**Kick-off: window cleaning robot**

We sell handsets, adapters and safety lines for household robots, but have no window cleaner of our own. Retailers want one for people who can't safely reach the outside of tall framed windows. It is a corded robot that stays on a vertical pane, travels over it, wets the glass and wipes it. We plan 50,000 a year.

**Targets**
- Size on the glass: at most 310 x 160 mm, standing at most 95 mm off it, without the lead.
- Mass: at most 1.3 kg without water, so that one hand can place it.
- Water: at least 20 ml a filling, used in any attitude on the pane.
- If the mains fail, it stays on the pane for at least 15 minutes.
- Supply: our 24 V, 4 A adapter with its 5.5 x 2.1 barrel plug. It draws at most 72 W in normal work.
- Our 3 mm braided safety line is attached to the body. A one-metre fall puts 400 N on that point.
- A 60 N pull on the lead mustn't damage anything.
- It finds the window frame by itself and turns back.
- One press stops the wiping, even if the software has hung.
- Wiping cloths are changed by hand, without tools.
- It works in damp and dripping water, at 5 to 35 °C.
- It obeys our infrared handset.

**Cost:** 36 euros ex works, adapter included. This is tight, so count motors and tools before adding either.

**Who makes it:** we are a small-appliance firm with assembly and test lines and a moulding hall. Around us are suppliers for press work, die casting, machining, gear cutting, powder metal, rubber, extrusion, textiles, foam conversion, circuit boards, springs and stock motors.

Please come back with a layout, the load cases behind it and an honest list of what still worries you.

The designer's answer:

**What the pane asks**

I plan for 1.1 kg plus about 30 g of water, or 11 N hanging on wet glass. The robot must press itself on hard enough for friction to carry that while it moves. The other cases are the 400 N fall, the 60 N pull on the lead, and a mains failure with nobody near.

**Two turning pads instead of tracks**

Tracks with a fixed cloth are the obvious layout. In 160 mm of width, two 25 mm belts with 5 mm of running room each leave 100 mm for wiping, and the belts still need two motors. Two round pads use the same two motors to wipe and to travel. One pad grips as a pivot while the other spins and swings round it with the body, and then they change roles.

The pads are 140 across at 138 centres, so their piles meet above the glass. The narrow strip between their rounded edges is left to the next steps. That makes 278 x 140 mm.

**One fan, one shared vacuum**

A fan for each pad would keep one pad holding if the other lost its seal. It also costs a second brushless motor and impeller. I use one fan in the middle, with a duct to both pads, and accept that a leak at one pad weakens both.

The impeller is 64 across and turns at 20,000 rpm, so its rim runs at 67 m/s. Air density times speed squared is 1.2 x 67² = 5,400 Pa, and I ask for about half, 2,800 Pa. At 15 mN m the shaft takes 31 W from a 40 W motor.

A closed plastic impeller would need two mouldings welded together. I stamp disc, shroud and seven vanes in 5052 aluminium and stake them, with a turned brass hub.

**Grip is the real limit**

Each holder is recessed inside a 110 mm circle and presses the pile only outside it. Two such circles at 2,800 Pa give 53 N. Part of the pressed ring counts too, so I expect 57 N.

During a step, one pad with 28 N on it carries 11 N sideways, which already needs a friction of 0.39. With the body level, 1.1 kg at 69 mm gives 0.74 N m about the pivot, and the water adds 0.05. Battery and tank lie toward pad A, so I allow 0.87 N m. At a friction of 0.52 and a mean radius of about 61 mm, one pad's grip passes at most 28 x 0.52 x 0.061 = 0.9 N m, and less while it also carries the weight sideways: with 11 of its 28 x 0.52 = 14.6 N used, at best 0.9 x √(1 - (11 / 14.6)²) = 0.6 N m is left. Alone it would slip, so the spinning pad must turn the way whose drag helps to hold the body up.

**180 to 1 in a flat body**

The pivot drive needs 0.87 N m plus about 0.1 for the seal. A spur train of nearly 4 to 1 a stage would take four stages and run back easily. A worm needs two stages and lets the motor lie flat.

- A brass worm drives a 48-tooth wheel; its 12-tooth pinion drives a 45-tooth gear. The ratio is 48 x 45 / 12 = 180.
- The stock 385 brushed motor gives 12.7 mN m. At 51 % efficiency that is 1.17 N m, rated at 1.15. The current limit allows 1.7. Free speed is 12,600 / 180 = 70 rpm.
- At 1.7 N m the output gear's teeth carry 76 N, about 76 / (7.5 x 1 x 0.4) = 25 MPa at the root. Damp nylon yields at about 40; fatigue, also of the pinion's teeth, is still to be worked out. The cluster gear is acetal, with its worm wheel hobbed after moulding.
- The worm's thrust is about 28 N. A 683 bearing at the shaft's tip takes it, not the motor.
- The output shaft runs in two 688 bearings. At worst the weight enters at the glass, 24 mm below the middle of the lower one, and loads them with 27 and 16 N, besides the gear's force and the thrust along the shaft.

The worm's lead angle is 5.7 degrees and the friction angle about 4.9, so the worm alone doesn't lock. The brushes' drag and the shorted motor must help.

Base and deck close round each gear train. The fan's damp air passes between the two cases, not through the grease.

**Pads that come off by hand**

The cloth's elastic hem closes round a moulded holder, which snaps on to the wheel with six fingers. Six pointed lugs find any of 18 flared notches, so the user needn't line anything up. The wheel is moulded over a sintered stainless hub, so that the shaft's flats bear on metal. A felt ring, squeezed 0.3 mm against a bead on the base, keeps the vacuum in.

**Mist from a small tank**

A pressure nozzle wants a stronger pump and makes coarser drops. I use two 16 mm piezo mesh discs, one at each long side, and only the leading one fires. A weighted tube picks up the water at any lean. A small pump sends it past both discs and back to the tank, so air is carried out and pressure doesn't build behind the meshes. The filler neck comes up through the top panel, and an overfilled tank spills outside.

**A shell that is also handle and exhaust**

Separate grilles would add two mouldings. Instead, each long side has a finger hollow 130 long and about 13 deep, with 30 open slots 1.2 wide for the fan's air. Two slides in the shell's mould form them.

At 50,000 a year, ABS mouldings suit the body: side walls 2.2, floors 2, and 0.7 degrees of draft on upright walls. Thread-forming screws of 2.6 mm go straight into bosses.

The safety line passes round a bridge in the shell's rim. Its two holes have 4.3 mm of straight wall at 3.6 across. With 200 N on each 3 mm strand, the mean pressure there is 200 / (3 x 4.3) = 16 MPa.

**Current, boards and wires**

In work the fan takes 1.7 A, the pads 0.85, the spray 0.19 and the logic 0.03: 2.8 A, or 67 W. At a frame both pads reach their 1.1 A limits, the spray stops, and the total is 3.93 A. That current rise, with a stalled gyro, is also how a frame is felt, so no bumper is needed.

When the mains fail, a 650 mAh four-cell pack feeds the fan at 1.8 A and the logic at about 0.05 A. The main board lies over pad B and the battery over pad A. Wires run along the rim and round the fan to keyed plugs, and none crosses a turning joint. One press of the stop key sets a latch on the main board directly, without the controller. The latch holds all inputs of both pads' bridges high, which shorts the motors, and leaves the fan running. A resistor in each of the controller's lines to these inputs lets the latch win, even where a hung controller holds a line low. Only a fresh signal edge from the controller clears it, and the controller gives that when the user starts the pads again.

**Building and opening it**

Everything stacks on the base: spray pods, gear pins, drives, pump and tubes, deck, fan, tank, boards, battery. The panel is screwed into the shell from inside. With the shell standing beside the base, its two leads are plugged in; then eight screws from the glass side close it. Wheels and pads follow. For service, pads and wheels come off first, because they cover some of those screws.

**Check against the brief**

- Size: met, 278 x 140 x 85 mm with the pile standing free, against 310 x 160 x 95.
- Mass: met on an estimate of 1.1 kg against 1.3; to be weighed.
- Water: the filling is met. About 1,850 mm² by 15 mm gives 28 ml, against 20, with the lid held level, and a few ml less with the robot lying flat. How much the pick-up leaves behind at each lean is to be tested.
- Staying and travelling on wet glass: to be tested. This is my main worry. In a level step the pivot pad alone fails, with 0.6 N m against 0.87. The controller must keep the other pad's drag helping, or the fan must pull harder.
- Mains failure: 0.65 / 1.85 h = 21 minutes with a fresh, full pack, at about 2,000 Pa and 38 N or more. The time is met by calculation. Holding 11 N then needs a friction of 0.29; that and an aged pack at 5 °C are to be tested.
- Supply: the lead's socket takes the 5.5 x 2.1 plug. The 67 W in work is only 7 % under the 72, on estimated currents, so it must be measured. At a frame only 0.07 A of the adapter's 4 A is left. An error of 3 % in the pads' current limits uses that up, so they must be set lower by their tolerance.
- Fall on the line: to be tested. The 16 MPa in the lug's holes is under ABS's yield of about 40, but the whole shell and its screws must take the 400 N too.
- Pull on the lead: to be tested. If the cord clamp's two arms took all 60 N, 30 N at 27 mm would put about 675 MPa on a clamp 1.5 mm thick with 3.2 mm of steel beside its middle hole, over yield. The panel and its screws share the load, by how much I don't know. So the clamp is 3 mm thick and has 6 mm of steel beside each hole, half on either side: 30 x 27 / (6 x 3² / 6) = 90 MPa, under mild steel's yield of about 200 even if the arms take everything. The cord runs through it at a slant, so the middle hole is 5.6 mm wide. The lead still needs a stop behind that hole, which isn't in the model yet. Its screws are 10 mm long and reach 7 mm into the panel's bosses.
- Finding the frame: to be tested. A pane without a frame gives no such signal.
- Stop key: met by the circuit, which gives the bridges 3.3 - 0.7 = 2.6 V where they need 1.5. Without the latch, the pads might start again when the key is let go, if the software has hung. With it one press is enough, because a controller that has hung gives no edge to clear it; it costs a few small parts. The spray still needs the controller to stop it.
- Cloth change: met in layout; the pull-off force is to be tested.
- Damp, dripping water and temperature: to be tested.
- Handset: the receiver sits behind a clear window; range to be tested.
- Cost: not costed, so the 36 euros isn't shown. Three motors, a pump and 15 plastic mouldings are to be priced before tools are ordered. One fan, stock brushed motors, two drives that both wipe and travel, and mouldings that take screws directly all serve it.

The model that follows shows the boards without their small parts, so the stop key's latch isn't drawn. Please don't release the main board without it.

design.py (build123d, millimetres) builds the pieces and their assembly, and ends with product, the parts list, where each made piece names the folder of its shop programs. Its other words: bodies: what moves as one, the first standing still; joins: how the copies of a body hold; joints: a tree, each at 0 in the pose drawn; holds_by: the pair that keeps a setting, or hand, or load; stops: copies that meet at the end of a range; couples: gears, screws, belts and cables; followers: pushed along until they touch; cables: drawn only; order: each copy with the way it comes from, and how far; show: about six seconds of the product at work; stands: false if it is held, hung or bolted down; mounted: what a wall, door or bench holds; comes_out: pulls right out; yearly: how many are made in a year; spec: the ratings, loads, sizes and flows of such a product; drives: what moves each axis; tools: tool points with their payload. Part 1 of 3:

FILE: design.py
"""Twin-pad window cleaning robot with two spray nozzles.

The pieces are drawn in the robot's frame: X along the body toward pad A, Y across it, Z away from the glass.
The two pad drives are alike; drive B is drive A turned half round about the fan.
"""
import functools
import math

from build123d import *


# Pads
PAD_X, PAD_R = 69, 70
PAD_H, PILE = 22, 6  # the pile stands free; pressed on the glass, the robot is 80 high
PAD_SOLE_R, PAD_BACK_R = 13, 9  # the edge's radii toward the glass and toward the body
COLLAR_R, COLLAR_T, COLLAR_Z, LEDGE_R = 49, 2.1, 22.2, 44
HEM_R = COLLAR_R + COLLAR_T + 0.05
LAND_R, SOLE_RECESS = 55, 1.5  # the holder presses the pile only outside this radius, so that the suction acts on a circle of 115
LEDGE_UNDER = PILE + SOLE_RECESS
FINGERS, FINGER_W, FINGER_LEAN, SLIT_W, BARB_R, FILM_T = 6, 8.6, 3, 1.4, 48.2, 0.25
NOTCHES, LUG_W, LUG_RAMP = 18, 8, 40  # pointed lugs find the collar's flared notches at any angle
WHEEL_R, WHEEL_Z, WHEEL_RIM_T, WHEEL_BOSS_D = 48.85, 19, 3.2, 19.6
WHEEL_HUB_Z, WHEEL_HUB_FLATS, WHEEL_HUB_D, WHEEL_HUB_STEP, WHEEL_HUB_PLAY, WHEEL_SCREW_HOLE = 9, 14, 11.5, 1.5, 0.05, 3.4  # the steel hub in the wheel
WHEEL_HOLE_D, WHEEL_HOLE_R, WHEEL_RIB_R = 15, 21, 33
SEAL_R, SEAL_W, SEAL_T, SEAL_SQUEEZE, SEAL_BEAD_W = 40, 6, 3, 0.3, 0.9

# Base, shell and top panel
HALF_W, END_X = 63, 64  # the body's plan: half its width, and the centres of its round ends
BASE_Z, SEAM_Z, CROWN_Z = 23, 32.5, 85
WALL, SKIN, RIB = 2.2, 2, 1.3  # side walls; floors, deck and panel; ribs
FLOOR_Z = BASE_Z + SKIN
DRAFT, SHUT_OFF = 0.7, 4  # the lean of walls, and of windows' edges where a mould's halves shut on each other
CORNER_R, ROOT_R = 1, 0.7  # inside corners between walls, and at the roots of ribs and thin walls
BASE_LEAN, BASE_EDGE_R, BAND_LEAN = 8, 5, 3.5
LIP_T, LIP_H = 1, 2
CREASE_Z, CREASE_RISE, CREASE_RUN = 41, 14.5, 135
CROWN_R, CROSS_R = 340, 140  # the arch along and across
EDGE_X, EDGE_W, RIM_W, PANEL_GAP = 77, 45.5, 1, 0.15  # the plan of the facet's top edge
FLANGE_DEPTH, OPENING_R, OPENING_W, LAP_W, LAP_T = 4, 38.9, 35, 2, 1  # the shell's ledge under the panel, and the panel's thin edge
GRIP_ROWS = [(0, 13), (22, 11), (44, 5.2), (66, -0.2)]  # x, depth of the finger hollow
GRIP_FORM = [(0.01, 0), (0.1, 0.17), (0.16, 0.51), (0.24, 0.83), (0.36, 1), (0.5, 1), (0.65, 0.89), (0.79, 0.72), (0.9, 0.45), (0.965, 0)]  # share of the facet's height, share of the depth
VENT_L, VENT_W, VENT_SLANT = 5.4, 1.2, 48
VENT_PITCH, VENT_STEP, VENT_Z, VENT_ARC = 5.25, 5.85, 68.7, 260
VENT_ROWS, VENT_OPEN, VENT_BLIND = 16, 10, 0.8

# Thread-forming screws of 2.6 in moulded bosses
SCREW_D, PILOT_D, CLEAR_D, BOSS_D, LUG_D = 2.6, 2.1, 2.9, 5.6, 6.4
WELL_D, TOWER_D, CUP_D, CUP_T = 5.3, 8.4, 8.8, 1.6
WAIST_WELLS, WAIST_TOWER_Z = [(23.3, 56.8), (23.3, -56.8)], SEAM_Z + LIP_H
END_WELLS, END_TOWER_Z = [(119, 0), (95, -44)], 45
PANEL_BOSSES, PANEL_BOSS_Z = [(70, 37.5), (70, -37.5)], 64

# Pad drive
MODULE, GEAR_TEETH, PINION_TEETH, SHIFT = 1, 45, 12, 0.35
WORM_MODULE, WORM_TEETH, WORM_R, WORM_BACKLASH = 0.7, 48, 3.5, 0.08  # one start, right hand; the normal module
LEAD_ANGLE = math.degrees(math.asin(WORM_MODULE / (2 * WORM_R)))  # 5.7 degrees, which is also the wheel's helix
AXIAL_MODULE = WORM_MODULE / math.cos(math.radians(LEAD_ANGLE))
WORM_LEAD, WORM_L, WORM_PLAY, WORM_NOSE_D, WORM_GRIP = math.pi * AXIAL_MODULE, 11, 0.02, 4.6, 7
MOTOR_X, MOTOR_Y, MOTOR_Z = 72.5, 38, 40  # the middle of the motor's front
MOTOR_D, MOTOR_L, MOTOR_BOSS_D, MOTOR_SCREW_R, MOTOR_TAB_R, MOTOR_TAB_L = 27.7, 37.8, 10, 8, 9, 5
SPINDLE_D, SPINDLE_L, PRESS, MOTOR_TAIL = 3, 31, 0.025, 2.5
TIP_BEARING_D, TIP_BEARING_H, TIP_SHOULDER_D, TIP_WALL = 7, 3, 5.4, 1.3  # 683, on the end of the motor's shaft
TIP_X = MOTOR_X + SPINDLE_L - TIP_BEARING_H
BEARING_CRUSH, PIN_CRUSH, CRUSH_ROOM, CRUSH_W = 0.09, 0.06, 0.3, 1.6  # ribs in moulded seats: how tight they are, the play between them, their width
PLATE_T, MOTOR_SCREW_D, CRADLE_R, CRADLE_Z, BAND_W = 1.5, 2.7, 14.5, 33, 6
CLUSTER_Y = MOTOR_Y - WORM_R - AXIAL_MODULE * WORM_TEETH / 2
CLUSTER = (PAD_X + math.sqrt((MODULE * (GEAR_TEETH + PINION_TEETH) / 2) ** 2 - CLUSTER_Y ** 2), CLUSTER_Y)
MESH_ANGLE = math.degrees(math.atan2(CLUSTER_Y, CLUSTER[0] - PAD_X))
WORM_X = CLUSTER[0] - WORM_L / 2
GEAR_Z, GEAR_H, PINION_H, WORM_WHEEL_H, CLUSTER_HUB_H = 28.5, 7.5, 8, 6.5, 12.8
PIN_D, PIN_L, PIN_Z, PIN_BOSS_D = 5, 22, 22.5, 9
BEARING_BORE, BEARING_D, BEARING_H, BEARING_SHOULDER_D, BEARING_BOSS_D = 8, 16, 5, 14, 20.4  # 688
BEARING_ZS, BEARING_BOSS_Z, BEARING_SLIP = (21.3, 38), 19.8, 0.05
WAVE_D, WAVE_BORE, WAVE_T, WAVE_H = 15.6, 12.8, 0.2, 0.9  # 1.9 high when free
SHAFT_Z, SHAFT_D, WHEEL_FLATS, WHEEL_FLAT_Z, SHAFT_TAP = 11, 10, 6, 19.5, 8
GEAR_FLATS, GEAR_COLLAR_D, GEAR_COLLAR_Z, GEAR_SEAT_Z = 11, 13.5, 26.8, GEAR_Z + GEAR_H - 0.1  # the gear sits on a hexagon
CLIP_GROOVE_D, CLIP_GROOVE_W, CLIP_Z = 9.6, 1.1, GEAR_Z + GEAR_H + 0.1  # DIN 471, 10 x 1

# Gear cases, air duct and deck
GEAR_ROOM_R, CLUSTER_ROOM_R = 26.5, 18.6
DUCT_X, DUCT_W, PORT_R, PORT_W, PORT_ARC = 46, 19, 33.2, 8.4, 48
MOTOR_ROOM = [(48, 52.8), (77.5, 52.8), (86, 43.5), (TIP_X - TIP_WALL, 43.5)]
FENCE_T, FENCE_Z, GASKET_T, GASKET_W = 2, 39, 1.5, 3
DECK_Z, ROOF_X, ROOF_Z, TUNNEL_R = MOTOR_Z, 49, 44, 5.2
DECK_TOP, ROOF_TOP, HUMP_X = DECK_Z + SKIN, ROOF_Z + SKIN, MOTOR_ROOM[0][0] - 3.2
DECK_SCREWS = [((50, -27), (53.5, -22.5)), ((97.5, -18), (93, -14)), ((111.8, 29.2), (108.5, 27.3)), ((41.5, 55.5), (47, 53.5))]  # each with the place that it is tied to
BAND_X = MOTOR_ROOM[0][0] - FENCE_T / 2

# Fan
INLET_D, FAN_FLOOR_R = 26.5, 42.3
SCROLL_FROM, SCROLL_TO, SCROLL_R0, SCROLL_R1, SCROLL_T = 35, 170, 34, 40, 1.8
FAN_LUGS = [(41.5, 55), (45, 140)]  # radius, angle
FAN_ROOM_Z, FAN_DOME_R, FAN_DOME_Z, FAN_COLLAR_Z = 51.6, 17, 53.6, 60
FAN_MOTOR_Z = FAN_DOME_Z + SKIN
FAN_MOTOR_D, FAN_MOTOR_L, FAN_BOSS_D, FAN_SCREW_R, FAN_SPINDLE_L, FAN_TAIL = 36, 23.5, 13, 12.5, 11.5, 1.5
COOLING_R, COOLING_L, COOLING_W = 11, 8, 2.6
IMPELLER_R, EYE_R, EYE_H, EYE_BEND, SHROUD_Z, SHROUD_T, DISC_T = 32, 12, 2.2, 1.5, 43, 0.6, 0.8
VANES, VANE_T, VANE_H, VANE_R, VANE_ARC, VANE_END = 7, 0.6, 6, 24, 60, 0.8
VANE_CENTRE, VANE_FROM = 18.5, 146  # each vane is an arc about a point so far from the axis, starting at this angle
TABS, TAB_W, TAB_HEAD_T, TAB_HEAD_H, TAB_SLOT_W = (18, 46), 3, 1.2, 0.4, 0.7  # degrees along the vane
VANE_Z = SHROUD_Z + SHROUD_T
DISC_Z = VANE_Z + VANE_H
HUB_D, HUB_H, HUB_SPIGOT_D, HUB_HEAD_D, HUB_HEAD_H = 11, 5, 6.5, 8.5, 0.7

# Nozzle pods
POD_Y, POD_D, POD_Z, POD_TILT, POD_FLAT = 50, 23.5, 16, 20, 6
POD_SCREWS, POD_EAR_R, POD_TAIL, POD_FLANGE_T = [(15, 51.5), (-15, 51.5)], 4.2, (9, 32), 1.8
NOZZLE_Y, NOZZLE_D, NOZZLE_MOUTH_D = 51.5, 6.5, 12.5
POD_FRONT, RING_D, RING_BORE, RING_T, RING_SEAT, RING_LIP = 2.2, 19, 11, 3.4, 2.9, 1.1
ATOMISER_D, ATOMISER_T, ATOMISER_LEAD_X, PLUG_WINDOW = 16, 0.7, 7.7, (5, 6.4)
RING_Y = NOZZLE_Y - (POD_FRONT + RING_SEAT / 2) * math.sin(math.radians(POD_TILT))
POD_SEAT_Z, POD_BOSS_Z = BASE_Z + POD_FLANGE_T, 32
POD_GATE_W, GATE_ROOM = 3, 0.7  # the gate's stub stands up to 0.5 proud

# Water
TUBE_D, TUBE_BORE, SPIGOT_D, SPIGOT_BORE, SPIGOT_L, BEAD_D, BEAD_L = 4, 2, 2.6, 1.1, 5, 2.9, 1.8
POD_SPIGOT_X, POD_SPIGOT_Z, TUBE_Z, CROSSING_X, RETURN_Y = 3, 32, 37, 22, -57
PUMP_X, PUMP_Y, PUMP_D, PUMP_L, SLEEVE_D, SLEEVE_L, SADDLE_R, SADDLE_L = 53, -43, 15, 26, 19, 15, 9.2, 11
PICKUP_D, PICKUP_BORE, PICKUP_SPIGOT_D, WEIGHT_D, WEIGHT_L = 3.5, 2.5, 3, 7, 10
TANK_PLAN = [(76, -34, 6), (95.5, -34, 12), (114, -14, 12), (114, 14, 12), (98.5, 31, 12), (83, 31, 6), (76, 14, 12)]  # x, y, corner radius
TANK_T, TANK_OUTLET, TANK_RETURN = 1.2, (81.5, -29.8), (87.3, -29.8)
TANK_EARS = [((102.3, -33.8), (97.5, -18)), ((118, 10.5), (110, 12))]
LID_DEPTH, LID_BULGE, NECK_BORE, NECK_D, NECK_DEPTH, NECK_L, LID_VENT = 7.2, 3.3, 11, 14.4, 0.3, 6, (0, 15)
WELD_INSET, WELD_W, WELD_H, DIRECTOR_H, DIRECTOR_LEAN = 0.5, 0.6, 0.18, 0.3, 40  # the lid's weld, and the energy director that melts down to it
NECK_SEAL_D, NECK_SEAL_T, NECK_LAND = 21, 2, 2.5
AIR_TAP, AIR_TAP_Z = (-42.5, 16), 47.5

# Fittings in the top panel
CAP_X, CAP_D, CAP_H, CAP_NECK_D = 101.5, 23, 6.4, 14.4
FILLER_HOLE_D = 14.75
KEY_X, KEY_D, KEY_H = 68.5, 21.5, 1.5
KEY_TRAVEL, KEY_FLANGE_T, KEY_FOOT_Y, KEY_FOOT_D = 0.95, 1.5, 8.4, 3.8
KEY_TAB_W, KEY_TAB_Y, REST_D = 3, 14.5, 2.2  # a tab at each side runs between two of the panel's posts
LAMP, LAMP_D = (50, 0), 2.4
IR_EYE, IR_EYE_D, WINDOW_FEET = (50, -8.5), 5, [(50, 4.2), (50, -15.5)]
CORD_X, CORD_D, RELIEF_D, RELIEF_H = -112.5, 3.6, 6.6, 1
CLAMP_X, CLAMP_Z, CLAMP_Y, CLAMP_T, CLAMP_W, CLAMP_HOLE_D, CLAMP_END, CLAMP_ARM_W = -108.9, 57, 9, 3, 9, 5.6, (-107.5, 27), 6
ROPE_HOLES, ROPE_BORE, ROPE_EYE_W, ROPE_EYE_Z = [(-117.8, -8.8), (-115.8, -16.4)], 3.6, 8, 55
ROPE_D, ROPE_SEWN = 3, (-130, -158)  # the line's end is doubled back and sewn over this stretch
CLAMP_SCREWS, CLAMP_ENDS = ([(x, y), (x, -y)] for x, y in ((CLAMP_X, CLAMP_Y), CLAMP_END))

# Boards and battery
BOARD_T, BOARD_HOLE_D = 1.6, 2.9
MAIN_Z, MAIN_PLAN = 51, [(-45, -19), (-45, 36), (-97, 36), (-103, 30), (-103, -28), (-96, -36), (-81, -36), (-81, -19)]
MAIN_SCREWS, SENSOR, SENSOR_H = [(-50.5, -14.5), (-55, 20), (-83, 19), (-95, -27)], (-52, 8.5), 9
SIDE_Z, SIDE_PLAN, SIDE_SCREWS = 31, [(-31, 33), (-31, 50), (-36, 55), (-82, 55), (-88, 49), (-88, 33)], [(-36, 37.5), (-83.5, 37.5)]
COVER_Z, COVER_T, COVER_PLAN = 69.9, 1.6, [(44, -20), (75, -20), (75, 20), (44, 20)]
COVER_SCREWS, COVER_HEADER = [(58, 16), (58, -16)], (47.5, 13)
COVER_RESTS = [(KEY_X + way * ((KEY_TAB_W + REST_D) / 2 + 0.3), y) for way in (1, -1) for y in (KEY_TAB_Y, -KEY_TAB_Y)]
SWITCH_H, SWITCH_TRAVEL = 5.2, 0.9  # it closes at 0.5; its soft actuator takes the rest
JST = {"PH": (2, 3.9, 4.5, 6), "XH": (2.5, 4.9, 5.75, 7)}  # pitch, length beyond the pins, depth, height; a contact bears 2 A and 3 A
PLUGS = {"Power": ("XH", 5), "Two way": ("PH", 2), "Battery": ("XH", 3), "Fan": ("XH", 4), "Spray": ("PH", 5), "Cover": ("PH", 6), "Pump": ("XH", 2)}
PLUG_GRIP = 0.03
HEADERS = {  # board: {reference: (kind, x, y, turn)}
    "main": {"J1": ("Power", -85.5, -27, 90), "J2": ("Battery", -85.5, -13, 90), "J3": ("Fan", -75.3, -15, 0), "J4": ("Two way", -65, -15, 0), "J5": ("Two way", -57.8, -15, 0),
             "J6": ("Cover", -48.7, 21.5, 90), "J7": ("Spray", -55, 32.4, 0)},
    "side": {"J1": ("Spray", -71.5, 50.5, 0), "J2": ("Pump", -60, 50.5, 0), "J3": ("Two way", -52, 50.5, 0), "J4": ("Two way", -44, 50.5, 0)}}
BATTERY, BATTERY_SIZE, TAPE_T = (59, -5.5), (30, 52, 18.5), 1

PLUG_D, PLUG_L, PLUG_Y = 12.5, 44, -22  # the lead's screw-collar connector

HANG_Z = 180  # height of the robot's middle as it hangs on the pane
FOOT, HEAD = (Align.CENTER, Align.CENTER, Align.MIN), (Align.CENTER, Align.CENTER, Align.MAX)
CUT, CLIP = Mode.SUBTRACT, Mode.INTERSECT


# Drawing aids

def tan(degrees):
    return math.tan(math.radians(degrees))


def polar(r, degrees, about=(0, 0)):
    return about[0] + r * math.cos(math.radians(degrees)), about[1] + r * math.sin(math.radians(degrees))


def both_ends(places):
    return [*places, *[(-x, -y) for x, y in places]]


def twice(*shapes):
    """The shapes, and the same turned half round about the fan."""
    return [*shapes, *[s.rotate(Axis.Z, 180) for s in shapes]]


def both_sides(*shapes):
    return [*shapes, *[s.mirror(Plane.XZ) for s in shapes]]


def smooth(points, tangents=None):
    """A spline that takes one step from point to point, so that the sections of a loft match."""
    return Edge.make_spline(points, tangents, parameters=list(range(len(points))), scale=False)


def drafted(sketch, root, end, lean=DRAFT):
    """The sketch raised from height root to end, narrowing by the draft."""
    prisms = [Solid.extrude(face.moved(Pos(0, 0, root)), (0, 0, end - root)) for face in sketch.faces()]
    return [p.draft([f for f in p.faces() if abs(f.normal_at().Z) < 0.5], Plane((0, 0, root), z_dir=(0, 0, end - root)), lean) for p in prisms]


def level_edges(shape, z):
    """The edges that lie flat at this height."""
    return [e for e in shape.edges() if all(abs((e @ t).Z - z) < 0.001 for t in (0, 0.3, 1))]


def basin(sketch, mouth, floor, r):
    """A drafted room from its mouth to its floor, which meets the walls in this radius."""
    with BuildPart() as room:
        add(drafted(sketch, mouth, floor))
        fillet(level_edges(room, floor), r)
    return room.part


def posts(places, d, root, end, mode=Mode.ADD):
    """Drafted round posts, or cored holes, that are d across at their end."""
    radii = d / 2 + abs(end - root) * tan(DRAFT), d / 2
    with Locations(*[(x, y, min(root, end)) for x, y in places]):
        Cone(*(radii if end > root else radii[::-1]), abs(end - root), align=FOOT, mode=mode)


def rounds(places, d, z0, z1, mode=Mode.ADD):
    """Straight pins or holes."""
    with Locations(*[(x, y, z0) for x, y in places]):
        Cylinder(d / 2, z1 - z0, align=FOOT, mode=mode)


def lead_ins(places, d, z, way):
    """Chamfers at the mouths of holes of size d that open at height z, upward (1) or downward (-1)."""
    radii = d / 2 - 0.1, d / 2 + 0.5
    with Locations(*[(x, y, z - 0.2 * way) for x, y in places]):
        Cone(*radii[::way], 0.6, mode=CUT)


def ribbed_bores(places, d, crush, z0, z1, ribs):
    """Moulded seats whose crush ribs grip a steel part of size d."""
    with BuildSketch(Plane.XY.offset(z0)) as section:
        with Locations(*places):
            Circle((d + CRUSH_ROOM) / 2)
            with PolarLocations(d / 2, ribs, 180 / ribs):
                Rectangle(1, CRUSH_W, mode=CUT)
            Circle((d - crush) / 2)
    extrude(section.sketch, z1 - z0, mode=CUT)


def spigots(places, d, root, tip):
    """Plain hose spigots with a coned tip: the tube is stretched over them, and they leave a mould without an undercut."""
    way = 1 if tip > root else -1
    posts(places, d, root, tip - way)
    with Locations(*[(x, y, tip - way / 2) for x, y in places]):
        Cone(*(d / 2, TUBE_BORE / 2 + 0.1)[::way], 1)


def strips(lines, width):
    """A sketch of round-ended strips, each between two points."""
    with BuildSketch() as plan:
        for (x0, y0), (x1, y1) in lines:
            with Locations(((x0 + x1) / 2, (y0 + y1) / 2)):
                SlotCenterToCenter(math.hypot(x1 - x0, y1 - y0), width, rotation=math.degrees(math.atan2(y1 - y0, x1 - x0)))
    return plan.sketch


def block(x0, x1, y0, y1, root, end):
    """A drafted block."""
    with BuildSketch() as plan:
        with Locations(((x0 + x1) / 2, (y0 + y1) / 2)):
            Rectangle(x1 - x0, y1 - y0)
    return drafted(plan.sketch, root, end)[0]


def barrel(r, x0, x1, y=MOTOR_Y, z=MOTOR_Z):
    """A cylinder that lies along X, with its seam at the bottom."""
    return Solid.make_cylinder(r, x1 - x0, Plane((x0, y, z), x_dir=(0, 0, -1), z_dir=(1, 0, 0)))


def hexagon(across):
    with BuildSketch() as section:
        RegularPolygon(across / 2, 6, major_radius=False)
    return section.sketch


def turned(*profile):
    """The outline (radius, height) revolved about Z."""
    with BuildPart() as body:
        with BuildSketch(Plane.XZ):
            Polygon(*profile, align=None)
        revolve()
    return body.part


def outline(corners):
    """A sketch through corners (x, y, radius)."""
    with BuildSketch() as plan:
        with BuildLine():
            Polyline(*[c[:2] for c in corners], close=True)
        make_face()
        for x, y, r in corners:
            fillet(plan.vertices().sort_by_distance((x, y, 0))[0], r)
    return plan.sketch


# The body's skin

def crown_z(x, y=0, depth=0):
    """Height of the arched top, or of a surface so deep under it."""
    reach = CROWN_R - CROSS_R + math.sqrt((CROSS_R - depth) ** 2 - y * y)
    return CROWN_Z - CROWN_R + math.sqrt(reach ** 2 - x * x)


def on_crown(x, depth=0):
    """A frame on the middle line of the arch, square to it."""
    return Pos(x, 0, crown_z(x)) * Rot(0, math.degrees(math.asin(x / CROWN_R)), 0) * Pos(0, 0, -depth)


@functools.cache
def crown(depth):
    """All that lies under the arched top, lowered by depth."""
    pivot, half, foot = CROWN_Z - CROWN_R, HALF_W + 10 + depth, 20 + depth
    edge, rise = crown_z(0, half, depth) - pivot, math.sqrt((CROSS_R - depth) ** 2 - half ** 2)
    with BuildPart() as arch:
        with BuildSketch(Plane((0, 0, pivot), x_dir=(0, 1, 0), z_dir=(1, 0, tan(30 + depth / 4)))):
            with BuildLine():
                Bezier((-half, edge), (0, edge + half ** 2 / rise), (half, edge), weights=[1, rise / (CROSS_R - depth), 1])  # an arc of a circle
                Polyline((half, edge), (half, -pivot - foot), (-half, -pivot - foot), (-half, edge))
            make_face()
        revolve(axis=Axis((0, 0, pivot), (0, 1, 0)), revolution_arc=60 + depth / 2)
    return arch.part


def facet_line(spine, way):
    """The facet's section at a point of the spine, looking out along way: (reach, height) of its crease and of its top edge."""
    low = CREASE_Z + CREASE_RISE * math.sin(math.pi / 2 * polar(HALF_W, way, (spine, 0))[0] / CREASE_RUN) ** 2
    along, across = (abs(v) for v in polar(1, way))
    shift = EDGE_X - END_X
    reach = EDGE_W / across if along * EDGE_W <= shift * across else shift * along + math.sqrt(EDGE_W ** 2 - (shift * across) ** 2)
    return (HALF_W - (low - SEAM_Z) * tan(BAND_LEAN), low), (reach, crown_z(*polar(reach, way, (spine, 0))))


def facet_reach(spine, way, z, wall=0):
    (r0, z0), (r1, z1) = facet_line(spine, way)
    lean = (r0 - r1) / (z1 - z0)
    return r0 - (z - z0) * lean - wall * math.hypot(1, lean)


@functools.cache
def hull(wall, top):
    """The shell's smooth body: band and facet set in by wall, under the arch lowered by top."""
    quarter = [(END_X * k / 5, 90) for k in range(5)] + [(END_X, 90 - 15 * k) for k in range(6)]
    stations = [*quarter, (END_X, 0), *[(x, -way) for x, way in quarter[::-1]]]
    below = 1 if wall else 0
    with BuildPart() as body:
        for z in (SEAM_Z - 3, CROWN_Z + 1):
            with BuildSketch(Plane.XY.offset(z)):
                with BuildLine():
                    add(twice(smooth([polar(facet_reach(x, way, z, wall), way, (x, 0)) for x, way in stations], [(END_X / 5, 0), (-END_X / 5, 0)])))
                make_face()
        loft(ruled=True)
        with BuildSketch(Plane.XY.offset(SEAM_Z - below)):
            SlotCenterToCenter(2 * END_X, 2 * (HALF_W - wall + below * tan(BAND_LEAN)))
        extrude(amount=CROWN_Z, taper=BAND_LEAN, mode=CLIP)
        add(crown(top), mode=CLIP)
    return body.part


def grip_line(x, depth, wall):
    """The finger hollow's profile across the body at x, or the surface so far behind it."""
    (_, low), (_, high) = facet_line(x, 90)
    line = [(facet_reach(x, 90, z := low + t * (high - low)) + 0.3 - share * (depth + 0.3), z) for t, share in GRIP_FORM]
    moved = []
    for k, (y, z) in enumerate(line):
        (y0, z0), (y1, z1) = line[max(k - 1, 0)], line[min(k + 1, len(line) - 1)]
        run = math.hypot(y1 - y0, z1 - z0)
        moved.append((y - wall * (z1 - z0) / run, z + wall * (y1 - y0) / run))
    if wall > 1:  # inside, the wall keeps its thickness and runs on up behind the lip, with draft
        for k in (-3, -2, -1):
            y, z = moved[k - 1]
            moved[k] = min(moved[k][0], y - 0.5, facet_reach(x, 90, z + 5, wall) + 0.5), z + 5
        moved[0] = moved[0][0] + 1, moved[0][1] - 0.8
    return moved


@functools.cache
def grip(wall):
    """The finger hollow of the +Y side, grown by wall."""
    with BuildPart() as hollow:
        for x, depth in [(-x, d) for x, d in GRIP_ROWS[:0:-1]] + GRIP_ROWS:
            line = grip_line(abs(x), depth, wall)
            with BuildSketch(Plane.YZ.offset(x)):
                with BuildLine():
                    add(smooth(line))
                    Polyline(line[-1], (HALF_W + 8, line[-1][1]), (HALF_W + 8, line[0][1]), line[0])
                make_face()
        loft()
    return hollow.part


def vents(through, under):
    """The slanted slots of the +Y side, open or blind, as bars across the wall, so much under size."""
    rows = [r for r in range(-VENT_ROWS // 2, VENT_ROWS // 2) if (abs(r + 0.5) < VENT_OPEN / 2) == through]
    with BuildPart() as bars:
        with BuildSketch(Plane.XZ.offset(-HALF_W + 8)):
            for slant in (1, -1):
                with Locations(*[(x := (r + 0.5) * VENT_PITCH, VENT_Z - c * VENT_STEP - x * x / (2 * VENT_ARC)) for r in rows for c in range(3) if (r + c) % 2 == (slant > 0)]):
                    SlotOverall(VENT_L - under, VENT_W - under, rotation=slant * VENT_SLANT)
        extrude(amount=HALF_W - 8 - OPENING_W - 0.5)
    return bars.part


def wall_ties(places):
    """Lines from these places out into the side wall."""
    spines = [(max(-END_X, min(END_X, x)), 0) for x, y in places]
    return [((x, y), polar(HALF_W - 1.9, math.degrees(math.atan2(y, x - s[0])), s)) for (x, y), s in zip(places, spines)]


def rope_eye(grow):
    """The plan of the lug in the shell's rim; the safety line goes down through one of its holes and up through the other."""
    ties = wall_ties(ROPE_HOLES)
    with BuildSketch() as plan:
        Polygon(*ties[0], *ties[1][::-1], align=None)
        offset(amount=ROPE_EYE_W / 2 + grow)
    return plan.sketch


def rebate(gap):
    """The room over the stepped seat that the top panel lies in, less the gap round it."""
    steps = []
    for inset, depth in ((0, LAP_T), (LAP_W, SKIN)):
        with BuildPart() as step:
            with BuildSketch(Plane.XY.offset(END_TOWER_Z)):
                SlotCenterToCenter(2 * EDGE_X, 2 * (EDGE_W - RIM_W - inset - gap))
                add(rope_eye(gap), mode=CUT)
            extrude(amount=CROWN_Z)
            add(crown(depth), mode=CUT)
        steps.append(step.part)
    return steps[0] + steps[1]


def make_shell(vents_under=0):
    waist, ends, cups = both_ends(WAIST_WELLS), both_ends(END_WELLS), both_ends(PANEL_BOSSES)
    with BuildPart() as room:
        add(hull(WALL, FLANGE_DEPTH))
        add(both_sides(grip(WALL)), mode=CUT)
        for places, z in ((waist, WAIST_TOWER_Z), (ends, END_TOWER_Z)):
            posts(places, BOSS_D, z + 20, z, CUT)
            add(drafted(strips(wall_ties(places), RIB + 0.3), z + 19, z + 1), mode=CUT)
        posts(cups, CUP_D, CROWN_Z, PANEL_BOSS_Z - CUP_T, CUT)
        add(drafted(rope_eye(0), ROPE_EYE_Z + 12, ROPE_EYE_Z), mode=CUT)
        posts(CLAMP_ENDS, CLAMP_ARM_W - SKIN - 0.4, CLAMP_Z + 10, CLAMP_Z, CUT)  # the cord clamp bears under these pads
    with BuildPart() as shell:
        add(hull(0, 0))
        add(both_sides(grip(0)), mode=CUT)
        add(room.part, mode=CUT)
        add(rebate(0), mode=CUT)
        with BuildSketch(Plane.XY.offset(END_TOWER_Z + 10)):
            SlotCenterToCenter(2 * EDGE_X, 2 * OPENING_R)
            Rectangle(4 * EDGE_X, 2 * OPENING_W, mode=CLIP)
            with Locations(*cups):
                Circle(CUP_D / 2 + 0.7, mode=CUT)
            add(rope_eye(0.7), mode=CUT)
        extrude(amount=CROWN_Z, mode=CUT)
        rounds(ROPE_HOLES, ROPE_BORE, ROPE_EYE_Z, CROWN_Z, CUT)
        with Locations(*[(x, y, crown_z(x, y, SKIN + 0.4)) for x, y in ROPE_HOLES]):  # flared mouths spare the line
            Cone(ROPE_BORE / 2 - 0.05, ROPE_BORE / 2 + 1.3, 4.5, align=FOOT, mode=CUT)
        with Locations(*[(x, y, ROPE_EYE_Z) for x, y in ROPE_HOLES]):
            Cone(ROPE_BORE / 2 + 1, ROPE_BORE / 2 - 0.05, SKIN, align=FOOT, mode=CUT)
        with BuildSketch(Plane.XY.offset(SEAM_Z)):  # takes the base's lip
            SlotCenterToCenter(2 * END_X, 2 * (HALF_W - WALL + LIP_T + 0.1))
        extrude(amount=LIP_H, mode=CUT)
        posts(waist, PILOT_D - 0.1, WAIST_TOWER_Z, WAIST_TOWER_Z + 8, CUT)
        posts(ends, PILOT_D - 0.2, END_TOWER_Z, END_TOWER_Z + 11.5, CUT)
        posts(cups, BOSS_D + 0.2, CROWN_Z, PANEL_BOSS_Z, CUT)
        rounds(cups, CLEAR_D, PANEL_BOSS_Z - CUP_T, PANEL_BOSS_Z, CUT)
        add(both_sides(*vents(True, vents_under).solids(), *vents(False, vents_under).intersect(grip(VENT_BLIND)).solids()), mode=CUT)
    return shell.part


def through_crown(x, d, wall):
    """Place and size of an upright hole that passes a stem of size d which stands square to the arch at x."""
    lean = math.asin(x / CROWN_R)
    return (x - wall / 2 * math.sin(lean), 0), (d * math.cos(lean) + wall * abs(math.sin(lean))) / 2 + 0.15, d / 2 + 0.15


FILLER_HOLE = through_crown(CAP_X, CAP_NECK_D, NECK_LAND)[0]


def make_top_panel(drilled=True):
    """It is moulded with its sprue where the filler's hole is then drilled, so that no gate lies on its face or edge."""
    cover_top = COVER_Z + COVER_T
    screws = (both_ends(PANEL_BOSSES), PANEL_BOSS_Z), (CLAMP_SCREWS, CLAMP_Z), (COVER_SCREWS, cover_top)
    with BuildPart() as bosses:
        posts([list(on_crown(CAP_X, NECK_LAND).position)[:2]], NECK_SEAL_D + 0.4, CROWN_Z, CLAMP_Z)  # a flat land for the neck's seal
        split(bisect_by=Plane(on_crown(CAP_X, NECK_LAND)))
        for places, z in screws:
            posts(places, BOSS_D - 0.4, CROWN_Z, z)
        posts(COVER_RESTS, REST_D, CROWN_Z, cover_top)
        add(crown(SKIN / 2), mode=CLIP)
    with BuildPart() as pilots:
        for places, z in screws:
            rounds(places, PILOT_D, z, CROWN_Z)
        add(crown(0.75 * SKIN), mode=CLIP)
    with BuildPart() as panel:
        add(rebate(PANEL_GAP))
        add(crown(0), mode=CLIP)
        add(bosses.part)
        with BuildSketch(Plane.XY.offset(END_TOWER_Z)):
            place, along, across = through_crown(CORD_X, RELIEF_D, SKIN)
            with Locations(place):
                Ellipse(along, across)
            for place, d in (((KEY_X, 0), KEY_D + 0.5), (LAMP, LAMP_D + 0.2), (IR_EYE, IR_EYE_D + 0.2)):
                with Locations(place):
                    Circle(d / 2)
        extrude(amount=CROWN_Z, mode=CUT)
        add(pilots.part, mode=CUT)
        if drilled:
            rounds([FILLER_HOLE], FILLER_HOLE_D, END_TOWER_Z, CROWN_Z, CUT)
    return panel.part


def make_key():
    switch_top = COVER_Z + COVER_T + SWITCH_H
    with BuildPart() as flange:
        with BuildSketch(Plane.XY.offset(COVER_Z - 5)):
            with Locations((KEY_X, 0)):
                Circle(KEY_D / 2 + 1.5)
                RectangleRounded(KEY_TAB_W, 2 * KEY_TAB_Y + KEY_TAB_W, 0.6)
        extrude(amount=CROWN_Z)
        add(crown(SKIN), mode=CLIP)
    with BuildPart() as hollow:
        posts([(KEY_X, 0)], KEY_D - 3.6, COVER_Z - 5, CROWN_Z)
        add(crown(WALL - KEY_H), mode=CLIP)
    with BuildPart() as key:
        posts([(KEY_X, 0)], KEY_D - 0.2, COVER_Z - 4, CROWN_Z)
        add(crown(-KEY_H), mode=CLIP)
        fillet(key.faces().sort_by(Axis.Z)[-1].edges(), 1)
        add(flange.part)
        add(crown(SKIN + KEY_FLANGE_T), mode=CUT)
        add(hollow.part, mode=CUT)
        posts([(KEY_X, 0)], 3, crown_z(KEY_X) + 0.7, switch_top + KEY_TRAVEL - SWITCH_TRAVEL)
        feet, sole = [(KEY_X, KEY_FOOT_Y), (KEY_X, -KEY_FOOT_Y)], COVER_Z + COVER_T + KEY_TRAVEL
        posts(feet, KEY_FOOT_D, crown_z(KEY_X), sole)  # they land on the board, and spare the switch
        posts(feet, 1.4, sole, crown_z(KEY_X, KEY_FOOT_Y, WALL - KEY_H), CUT)
    return key.part


def make_lamp_window():
    with BuildPart() as bridge:
        extrude(strips([WINDOW_FEET], 3), CROWN_Z)
        rounds([IR_EYE], IR_EYE_D + 2.4, 0, CROWN_Z)
        rounds([LAMP], LAMP_D + 2, 0, CROWN_Z)
        add(crown(SKIN), mode=CLIP)
    with BuildPart() as window:
        rounds([LAMP], LAMP_D, COVER_Z, CROWN_Z)
        rounds([IR_EYE], IR_EYE_D, COVER_Z, CROWN_Z)
        add(crown(-0.1), mode=CLIP)
        add(bridge.part)
        add(crown(SKIN + 1.3), mode=CUT)
        for foot in WINDOW_FEET:  # they stand on the cover board
            posts([foot], 2, crown_z(*foot, SKIN + 0.6), COVER_Z + COVER_T)
        posts([LAMP], LAMP_D - 0.2, crown_z(*LAMP, SKIN + 0.5), COVER_Z + COVER_T + 2)
    return window.part


def make_filler_cap():
    """z = 0 at the panel's face; its plug has a bead that catches behind the tank's neck."""
    r, neck, plug, bead = CAP_D / 2, CAP_NECK_D / 2, NECK_BORE / 2 + 0.3, -NECK_DEPTH - NECK_L
    with BuildPart() as cap:
        with BuildSketch(Plane.XZ):
            with BuildLine():
                Polyline((neck + 2.6, CAP_H - 2.5), (r, CAP_H - 2.5), (r, CAP_H - 1.1), (r - 2, CAP_H), (0, CAP_H), (0, CAP_H - 3), (plug - 2.2, CAP_H - 3),
                         (plug - 2, bead - 2), (plug - 0.8, bead - 2), (plug + 0.3, bead - 0.5), (plug, bead), (plug, -NECK_DEPTH), (neck, -NECK_DEPTH), (neck, CAP_H - 5.1))
                RadiusArc((neck, CAP_H - 5.1), (neck + 2.6, CAP_H - 2.5), 2.6)
            make_face()
        revolve()
    return cap.part


def make_strain_relief():
    """z = 0 at the panel's face; the flange under the panel is."""
    clamp = Plane(on_crown(CORD_X).inverse() * Pos(0, 0, CLAMP_Z))
    with BuildPart() as relief:
        with BuildSketch(Plane.XY.offset(-SKIN - 0.15)):
            RectangleRounded(RELIEF_D + 0.4, 2 * CLAMP_Y - BOSS_D - 0.8, 1.5)
        extrude(amount=-10, taper=DRAFT)
        split(bisect_by=clamp)
        posts([(0, 0)], RELIEF_D - 0.1, -SKIN - 0.15, RELIEF_H)
        Cylinder(CORD_D / 2, 30, mode=CUT)
    return relief.part


def make_cord_clamp():
    """It shuts the strain relief in, and leads a pull on the lead into the shell."""
    with BuildPart() as clamp:
        with BuildSketch():
            add(strips([CLAMP_SCREWS], CLAMP_W))
            add(strips(zip(CLAMP_SCREWS, CLAMP_ENDS), CLAMP_ARM_W))
            with Locations((CLAMP_X, 0)):  # on either side of the cord's hole, as much steel as the sheet is thick
                Circle(CLAMP_HOLE_D / 2 + CLAMP_T)
            for places, d in (([(CLAMP_X, 0)], CLAMP_HOLE_D), (CLAMP_SCREWS, CLEAR_D + 0.1)):
                with Locations(*places):
                    Circle(d / 2, mode=CUT)
        extrude(amount=CLAMP_T)
    return clamp.part


# Base and deck

FAN_SCREWS = both_ends([polar(*lug) for lug in FAN_LUGS])
DECK_BOSSES = both_ends([place for place, _ in DECK_SCREWS])
PADS, PINS = both_ends([(PAD_X, 0)]), both_ends([CLUSTER])


@functools.cache
def gear_case(grow):
    """The plan of drive A's closed, greased gear case, which no air of the fan passes."""
    side = MESH_ANGLE - math.degrees(math.acos((GEAR_ROOM_R - CLUSTER_ROOM_R) / math.dist(CLUSTER, PADS[0])))
    start = math.degrees(math.acos((MOTOR_ROOM[-1][0] - CLUSTER[0]) / CLUSTER_ROOM_R))
    end = math.degrees(math.acos((MOTOR_ROOM[0][0] - PAD_X) / GEAR_ROOM_R))
    small = [polar(CLUSTER_ROOM_R, a, CLUSTER) for a in (start, 0, side)]
    large = [polar(GEAR_ROOM_R, a, PADS[0]) for a in (side, -90, end)]
    with BuildSketch() as plan:
        with BuildLine():
            Polyline(large[-1], *MOTOR_ROOM, small[0])
            ThreePointArc(*small)
            Line(small[-1], large[0])
            ThreePointArc(*large)
        make_face()
        if grow:
            offset(amount=grow)
        else:
            fillet([corner for corner in plan.vertices() if corner.Y > GEAR_ROOM_R / 2], CORNER_R + 0.5)
    return plan.sketch


@functools.cache
def duct(grow):
    """The plan of the air duct under the fan, which ends at the gear cases' walls."""
    with BuildSketch() as plan:
        RectangleRounded(2 * (DUCT_X + grow), 2 * (DUCT_W + grow), 1 + grow)
        with Locations(*PADS):
            Circle(GEAR_ROOM_R + FENCE_T - grow, mode=CUT)
    return plan.sketch


def airway():
    """The plan of the room between the duct's walls, with rounded tips."""
    with BuildSketch() as plan:
        Rectangle(2 * (PAD_X - GEAR_ROOM_R / 2), 2 * (DUCT_W - 0.2))
        with Locations(*PADS):
            Circle(GEAR_ROOM_R + FENCE_T + 0.2, mode=CUT)
        fillet([corner for corner in plan.vertices() if abs(corner.Y) > DUCT_W / 2], CORNER_R + 0.4)
    return plan.sketch


def tip_seat():
    """The plan of the boss that holds drive A's worm bearing; base and deck each form half of it."""
    with BuildSketch() as plan:
        with Locations((TIP_X + TIP_BEARING_H / 2, MOTOR_Y)):
            RectangleRounded(TIP_BEARING_H + 2 * SKIN + 0.4, TIP_BEARING_D + 2 * SKIN - 0.4, 2.5)
    return plan.sketch


def tip_room():
    """The worm bearing's room: its outer ring lies between two shoulders."""
    return [barrel(TIP_BEARING_D / 2 + 0.02, TIP_X - 0.05, TIP_X + TIP_BEARING_H + 0.05), barrel(TIP_SHOULDER_D / 2, TIP_X - 2 * SKIN, TIP_X + TIP_BEARING_H + 0.6)]


@functools.cache
def tray(wall):
    """The base's outer body, set in by wall."""
    with BuildPart() as body:
        with BuildSketch(Plane.XY.offset(SEAM_Z)):
            SlotCenterToCenter(2 * END_X, 2 * (HALF_W - wall))
        extrude(amount=BASE_Z + wall * SKIN / WALL - SEAM_Z, taper=BASE_LEAN)
        fillet(body.edges().group_by(Axis.Z)[0], BASE_EDGE_R - wall)
    return body.part


def nozzle(depth):
    """The plane of the +Y pod's sloping face, or one so far behind it."""
    face = (0, NOZZLE_Y, POD_Z + (NOZZLE_Y - POD_Y + POD_FLAT) * tan(POD_TILT))
    return Plane(face, x_dir=(1, 0, 0), z_dir=(0, -tan(POD_TILT), 1)).offset(depth)


def over_nozzle(d, depth, z):
    """A drafted upright plug on the atomiser's centre, from height z to the sloping plane at this depth."""
    above = z > nozzle(depth).origin.Z
    with BuildPart() as plug:
        posts([(0, RING_Y)], d - 0.15, z, POD_Z - 2 if above else SEAM_Z)
        split(bisect_by=nozzle(depth), keep=Keep.TOP if above else Keep.BOTTOM)
    return plug.part


@functools.cache
def pod_plan(grow):
    """The outline of the +Y pod with its flange."""
    (x, y), (tail_x, tail_y) = POD_SCREWS[0], POD_TAIL
    with BuildSketch() as plan:
        add(outline([(x + POD_EAR_R + 1.2, y + POD_EAR_R, POD_EAR_R), (-x - POD_EAR_R - 1.2, y + POD_EAR_R, POD_EAR_R), (-x - POD_EAR_R + 0.4, y - POD_EAR_R, 8),
                     (-tail_x, tail_y, 3), (tail_x, tail_y, 3), (x + POD_EAR_R - 0.4, y - POD_EAR_R, 8)]))
        with Locations((0, POD_Y)):
            Circle(POD_D / 2)
        if grow:
            offset(amount=grow)
    return plan.sketch

def make_base():
    waist, ends, pod_screws = both_ends(WAIST_WELLS), both_ends(END_WELLS), both_ends(POD_SCREWS)
    root, toe, seat = FLOOR_Z - 1, FLOOR_Z - 0.06, POD_FRONT + RING_SEAT
    waterways, low_z = both_ends([(POD_SPIGOT_X, RING_Y), (-POD_SPIGOT_X, RING_Y)]), BEARING_ZS[0]
    with BuildPart() as walls:  # round the gear cases, where the deck lies on them, and round the duct, where the gasket does
        with Locations((0, 0, root)):
            Box(2 * (END_X + HALF_W), 2 * HALF_W, toe - root, align=FOOT)
        add([*twice(*drafted(gear_case(FENCE_T), root, DECK_Z), *drafted(tip_seat(), root, DECK_Z)), *drafted(duct(FENCE_T - 0.4), root, FENCE_Z)])
        fillet([e for e in level_edges(walls, toe) if e.length < 2 * HALF_W - 1], CORNER_R)
        add([*twice(basin(gear_case(0), DECK_Z + 0.1, toe, CORNER_R)), basin(airway(), FENCE_Z + 0.1, toe, CORNER_R)], mode=CUT)
        split(bisect_by=Plane.XY.offset((toe + FLOOR_Z) / 2))  # the fillets' toes end just inside the floor
        extrude(duct(GASKET_W + 0.2).moved(Pos(0, 0, FENCE_Z)), SKIN, mode=CUT)
        add(twice(barrel(CRADLE_R, HUMP_X, ROOF_X + CORNER_R), *tip_room()), mode=CUT)  # the motor's cradle and the worm bearing's seat
        add(twice(block(TIP_X + 0.05, TIP_X + TIP_BEARING_H - 0.05, MOTOR_Y - SKIN, MOTOR_Y + SKIN, DECK_Z, root - 0.1)), mode=CUT)
        with BuildSketch(Plane.XZ):  # the water tubes' notches
            with Locations((CROSSING_X, TUBE_Z + 2), (-CROSSING_X, TUBE_Z + 2)):
                SlotCenterToCenter(4, TUBE_D - 0.4, rotation=90)
        extrude(amount=DUCT_W + 2 * FENCE_T, both=True, mode=CUT)
    with BuildPart() as slot:  # the motor plate drops between these ribs
        for x in (MOTOR_X - 0.05 - SKIN, MOTOR_X + PLATE_T + 0.05):
            add(block(x, x + SKIN, MOTOR_Y - MOTOR_D / 2, MOTOR_ROOM[0][1] + 1, root, CRADLE_Z))
        add(barrel(MOTOR_D / 2 + 0.1, MOTOR_X - 2 * SKIN, MOTOR_X + 0.5), mode=CUT)
    with BuildPart() as cradle:  # for the pump, with a clip that keeps the return tube off the shell's seam
        add(block(PUMP_X - SKIN / 2, PUMP_X + SKIN / 2, RETURN_Y - TUBE_D / 2 - 1.3, RETURN_Y + TUBE_D / 2 + 1.3, root + 0.5, FENCE_Z))
        with BuildSketch(Plane.YZ.offset(PUMP_X)):
            with Locations((RETURN_Y, TUBE_Z + 2)):
                SlotCenterToCenter(4, TUBE_D - 0.4, rotation=90)
        extrude(amount=SKIN, both=True, mode=CUT)
        for x in (PUMP_X - SADDLE_L / 2, PUMP_X + SADDLE_L / 2 - SKIN):
            add(block(x, x + SKIN, PUMP_Y - SADDLE_R - SKIN, PUMP_Y + SADDLE_R + SKIN, root, TUBE_Z - 1))
        add(barrel(SADDLE_R, PUMP_X - SADDLE_L, PUMP_X + SADDLE_L, PUMP_Y, TUBE_Z), mode=CUT)
    with BuildPart() as inside:  # what stands on the floor and runs into the side wall
        add(walls.part)
        add(twice(*drafted(pod_plan(SKIN), root, POD_SEAT_Z + SKIN)))
        add(twice(over_nozzle(RING_D + 2 * SKIN + 0.6, seat + SKIN, root + 0.2)))
        add(drafted(strips(wall_ties(ends + both_ends([DECK_SCREWS[2][0]])), SKIN), root + 0.1, SEAM_Z - 1))
        posts(waist, TOWER_D, root + 0.3, WAIST_TOWER_Z)
        with BuildPart(mode=Mode.PRIVATE) as margin:
            Box(4 * END_X + 40, 2 * HALF_W + 20, SEAM_Z, align=FOOT)
            add(tray(0.8), mode=CUT)
        add(margin.part, mode=CUT)
    with BuildPart() as relief:  # behind the tail of a pod's flange, for the stub of its gate
        add(drafted(pod_plan(0.25), BASE_Z - 1, POD_SEAT_Z + GATE_ROOM))
        add(block(-POD_GATE_W, POD_GATE_W, POD_TAIL[1] - 1, POD_TAIL[1] + POD_GATE_W + 1, BASE_Z, SEAM_Z), mode=CLIP)
    with BuildPart() as base:
        add(tray(0))
        with BuildSketch(Plane.XY.offset(SEAM_Z)):  # the lip that locates the shell
            SlotCenterToCenter(2 * END_X, 2 * (HALF_W - WALL + LIP_T))
            SlotCenterToCenter(2 * END_X, 2 * (HALF_W - WALL), mode=CUT)
        extrude(amount=LIP_H - 0.2)
        add(tray(WALL), mode=CUT)
        add([inside.part, cradle.part, *twice(slot.part)])
        # Screw towers and bosses
        posts(ends, TOWER_D, FLOOR_Z - 0.3, END_TOWER_Z)
        add(drafted(strips([tuple(both_ends([p])[k] for p in pair) for pair in DECK_SCREWS for k in (0, 1)], RIB + 0.2), root, FENCE_Z - 1))
        for places, top, depth in ((DECK_BOSSES + FAN_SCREWS, DECK_Z, 13), (SIDE_SCREWS, SIDE_Z, 6)):
            posts(places, BOSS_D, root, top)
            posts(places, PILOT_D - depth * tan(DRAFT), top, top - depth, CUT)
        posts(waist, WELL_D, BASE_Z - 1, WAIST_TOWER_Z - SKIN, CUT)
        posts(ends, WELL_D, BASE_Z - 1, END_TOWER_Z - SKIN, CUT)
        rounds(waist + ends, CLEAR_D, BASE_Z, END_TOWER_Z, CUT)
        # Bearing seats, air ports, gear pins and the beads that the felt seals run on
        posts(PADS, BEARING_BOSS_D, root, BEARING_BOSS_Z)
        rounds(PADS, BEARING_BOSS_D, root, low_z + BEARING_H)
        posts(PINS, PIN_BOSS_D, root, PIN_Z - 1.8)
        posts(PINS, PIN_BOSS_D, root, GEAR_Z - 0.1)
        spokes = strips([(polar(BEARING_D / 2 + 1.2, a, PADS[0]), polar(GEAR_ROOM_R + 1, a, PADS[0])) for a in range(0, 360, 60)], RIB)
        add(twice(*drafted(spokes, root, BEARING_BOSS_Z + 0.8)))
        land = WHEEL_Z + SEAL_T - SEAL_SQUEEZE
        bead = turned((SEAL_R - 1.1, root), (SEAL_R - SEAL_BEAD_W / 2, land), (SEAL_R + SEAL_BEAD_W / 2, land), (SEAL_R + 1.1, root))
        add(twice(bead.moved(Pos(PAD_X, 0))))
        ribbed_bores(PADS, BEARING_D, BEARING_CRUSH, low_z, FENCE_Z, 8)
        rounds(PADS, BEARING_SHOULDER_D, 0, low_z, CUT)
        lead_ins(PADS, BEARING_D, low_z + BEARING_H, 1)
        with BuildSketch(Plane.XY.offset(BASE_Z)) as port:  # between the gear case and the felt seal
            SlotArc(Edge.make_three_point_arc(*[polar(PORT_R, 180 + way * PORT_ARC / 2, PADS[0]) for way in (-1, 0, 1)]), PORT_W)
            mirror(about=Plane.YZ)
        extrude(port.sketch, SKIN + CORNER_R, dir=(0, 0, 1), mode=CUT)
        ribbed_bores(PINS, PIN_D, PIN_CRUSH, PIN_Z, GEAR_Z, 6)
        lead_ins(PINS, PIN_D, GEAR_Z - 0.1, 1)
        # The pods' recesses, with a sloping seat, spigots for the water in and out, and a window that passes the disc's plug
        add(twice(*drafted(pod_plan(0.25), BASE_Z - 1, POD_SEAT_Z)), mode=CUT)
        add(twice(relief.part), mode=CUT)
        add(twice(over_nozzle(RING_D + 0.3, seat, POD_SEAT_Z - 2)), mode=CUT)
        add(twice(over_nozzle(RING_D - 0.2, seat, FLOOR_Z + 0.5)))
        add(twice(over_nozzle(RING_D - 2 * SKIN, seat + SKIN, SEAM_Z)), mode=CUT)
        posts(pod_screws, 4.6, POD_SEAT_Z + 1, POD_BOSS_Z)
        posts(pod_screws, 1.7, POD_SEAT_Z, POD_BOSS_Z - 1.5, CUT)
        spigots(waterways, SPIGOT_D, POD_SEAT_Z, POD_SPIGOT_Z)
        rounds(waterways, SPIGOT_BORE, POD_Z, POD_SPIGOT_Z, CUT)
        with BuildSketch(Plane.XY.offset(POD_Z)):
            with Locations(*both_ends([(ATOMISER_LEAD_X - 0.5 + PLUG_WINDOW[0] / 2, RING_Y)])):
                RectangleRounded(*PLUG_WINDOW, 0.6)
        extrude(amount=POD_SPIGOT_Z - POD_Z, mode=CUT)
    return base.part


def gear_roof(wall):
    """The room under the deck's raised roof over drive A, with the worm's tunnel, grown by wall. The room itself has rounded corners, up to the tunnel."""
    with BuildSketch() as span:
        with Locations((ROOF_X - wall, 0)):
            Rectangle(PAD_X, 2 * HALF_W, align=(Align.MIN, Align.CENTER))
    with BuildPart() as roof:
        if wall:
            add(drafted(span.sketch, DECK_Z - 1, ROOF_Z + wall))
        else:
            add(basin(span.sketch, DECK_Z - 1, ROOF_Z, CORNER_R) & basin(gear_case(0), DECK_Z, ROOF_Z, CORNER_R))
            add(block(MOTOR_X, 2 * PAD_X, MOTOR_Y - TUNNEL_R - SKIN, MOTOR_Y + TUNNEL_R + SKIN, DECK_Z - 0.5, ROOF_Z))
        add(barrel(TUNNEL_R + wall, MOTOR_X, 2 * PAD_X) & block(0, 2 * PAD_X - 1, 0, HALF_W, DECK_Z - 0.5, MAIN_Z))
        add(drafted(gear_case(wall), DECK_Z, MAIN_Z), mode=CLIP)
    return roof.part


def arch(r, x0, x1, y=MOTOR_Y, z=MOTOR_Z, leans=(DRAFT, DRAFT)):
    """What stands above the deck's underside of a barrel whose two ends lean in."""
    rise = z + r + 1 - DECK_Z
    with BuildPart() as hump:
        with BuildSketch(Plane.XZ.offset(-y)):
            Polygon((x0, DECK_Z), (x1, DECK_Z), (x1 - rise * tan(leans[1]), DECK_Z + rise), (x0 + rise * tan(leans[0]), DECK_Z + rise), align=None)
        extrude(amount=r + 1, both=True)
        add(barrel(r, x0 - 1, x1 + 1, y, z), mode=CLIP)
    return hump.part


def make_deck():
    ears, saddle = [place for place, _ in TANK_EARS], (PUMP_X - SADDLE_L / 2, PUMP_X + SADDLE_L / 2)
    front, up_z = MOTOR_X + PLATE_T + 0.25, BEARING_ZS[1]
    hub_z = GEAR_Z + CLUSTER_HUB_H + 0.2
    step = ROOF_X - SKIN + 0.1
    with BuildPart() as cove:  # rounds the foot of the roof's step
        with BuildSketch(Plane.XZ.offset(DUCT_W - 1)):
            with Locations((step - CORNER_R, DECK_TOP + CORNER_R - 0.05)):
                Rectangle(2 * CORNER_R, 1.5 * CORNER_R, align=(Align.MIN, Align.MAX))
                Circle(CORNER_R, mode=CUT)
        extrude(amount=-2 * DUCT_W - 1)
    with BuildPart() as deck:
        with BuildSketch(Plane.XY.offset(DECK_Z)):
            add([*twice(gear_case(FENCE_T + 0.2), tip_seat()), duct(GASKET_W + 0.2)])
            Circle(FAN_FLOOR_R)
            add(strips([tuple(both_ends([p])[k] for p in pair) for pair in DECK_SCREWS for k in (0, 1)] + TANK_EARS, LUG_D))
            add(strips([(p, (p[0] * 0.8, p[1] * 0.8)) for p in FAN_SCREWS], LUG_D))
            with Locations((PUMP_X, PUMP_Y / 2)):
                Rectangle(SADDLE_L + 1, -PUMP_Y - SADDLE_R)
            Circle(INLET_D / 2, mode=CUT)
        extrude(amount=SKIN)
        add(twice(gear_roof(SKIN), arch(CRADLE_R + SKIN, HUMP_X + 0.2, front + SKIN, leans=(SHUT_OFF, DRAFT))))
        add(twice(*drafted(tip_seat(), DECK_TOP, DECK_Z + TIP_BEARING_D / 2 + SKIN), cove.part))
        add(arch(SADDLE_R + SKIN, *saddle, PUMP_Y, TUBE_Z, (SHUT_OFF, SHUT_OFF)))
        add(twice(gear_roof(0), arch(MOTOR_D / 2 + 0.1, MOTOR_X - 2 * SKIN, front)), mode=CUT)
        add(twice(arch(CRADLE_R, MOTOR_X - MOTOR_L - MOTOR_TAB_L - 1, MOTOR_X - SKIN), *tip_room()), mode=CUT)
        add(barrel(SADDLE_R, saddle[0] - 2, saddle[1] + 2, PUMP_Y, TUBE_Z), mode=CUT)
        # Seats for the gear pins, and for the upper bearings, which slide under their wave washers
        posts(PADS, BEARING_BOSS_D, ROOF_Z + 1, up_z)
        fillet([e for e in level_edges(deck, ROOF_Z) if e.is_closed], CORNER_R)
        posts(PADS, BEARING_D + BEARING_SLIP, up_z, up_z + BEARING_H + WAVE_H, CUT)
        fillet(level_edges(deck, up_z + BEARING_H + WAVE_H), (BEARING_D - WAVE_D) / 2)  # as much as the washer leaves room for
        with Locations(*[(x, y, up_z) for x, y in PADS]):  # a long lead-in
            Cone(BEARING_D / 2 + 0.4, BEARING_D / 2, 1.5, align=FOOT, mode=CUT)
        posts(PINS, PIN_BOSS_D, ROOF_Z + 1, hub_z)
        rounds(PINS, PIN_D + 0.15, hub_z, PIN_Z + PIN_L + 0.2, CUT)
        lead_ins(PINS, PIN_D, hub_z, -1)
        # Posts for the tank and the main board, ribs round the battery, and the pressure tap
        posts(ears, BOSS_D, DECK_Z + 1, ROOF_TOP)
        posts(ears, PILOT_D - 0.1, ROOF_TOP, DECK_Z, CUT)
        posts(MAIN_SCREWS, BOSS_D - 0.2, ROOF_Z + 1, MAIN_Z)
        posts(MAIN_SCREWS, PILOT_D - 0.1, MAIN_Z, ROOF_TOP - 1, CUT)
        side, end = BATTERY[1] + BATTERY_SIZE[1] / 2 + 0.9, BATTERY[0] + BATTERY_SIZE[0] / 2 + 0.9
        add(drafted(strips([((ROOF_X + 2, side), (end - 6, side)), ((end, -20), (end, 15))], RIB), ROOF_Z + 1, ROOF_TOP + 5))
        spigots([AIR_TAP], SPIGOT_D, DECK_Z + 1, AIR_TAP_Z)
        posts([AIR_TAP], SPIGOT_BORE, DECK_Z, AIR_TAP_Z, CUT)
        rounds(DECK_BOSSES + FAN_SCREWS, CLEAR_D, DECK_Z, DECK_TOP, CUT)
    return deck.part


def make_deck_gasket():
    """It runs all round the duct's wall."""
    with BuildPart() as gasket:
        with BuildSketch():
            add(duct(GASKET_W))
            add(duct(0), mode=CUT)
        extrude(amount=GASKET_T)
    return gasket.part


# Pads

def make_cloth():
    """Microfibre pile wrapped over the holder; its elastic hem lies round the collar."""
    def edge(inset):
        return [(0, inset), (PAD_R - PAD_SOLE_R, inset), (PAD_R - inset, PAD_SOLE_R), (PAD_R - PAD_BACK_R, PAD_H - inset), (HEM_R + inset, PAD_H - inset)]

    with BuildPart() as cloth:
        with BuildSketch(Plane.XZ):
            with BuildLine():
                for inset in (0, PILE):
                    a, b, c, d, e = edge(inset)
                    Line(a, b)
                    RadiusArc(b, c, inset - PAD_SOLE_R)
                    RadiusArc(c, d, inset - PAD_BACK_R)
                    Line(d, e)
                Line(edge(0)[0], edge(PILE)[0])
                RadiusArc(edge(0)[-1], edge(PILE)[-1], -PILE)
            make_face()
        revolve()
    return cloth.part
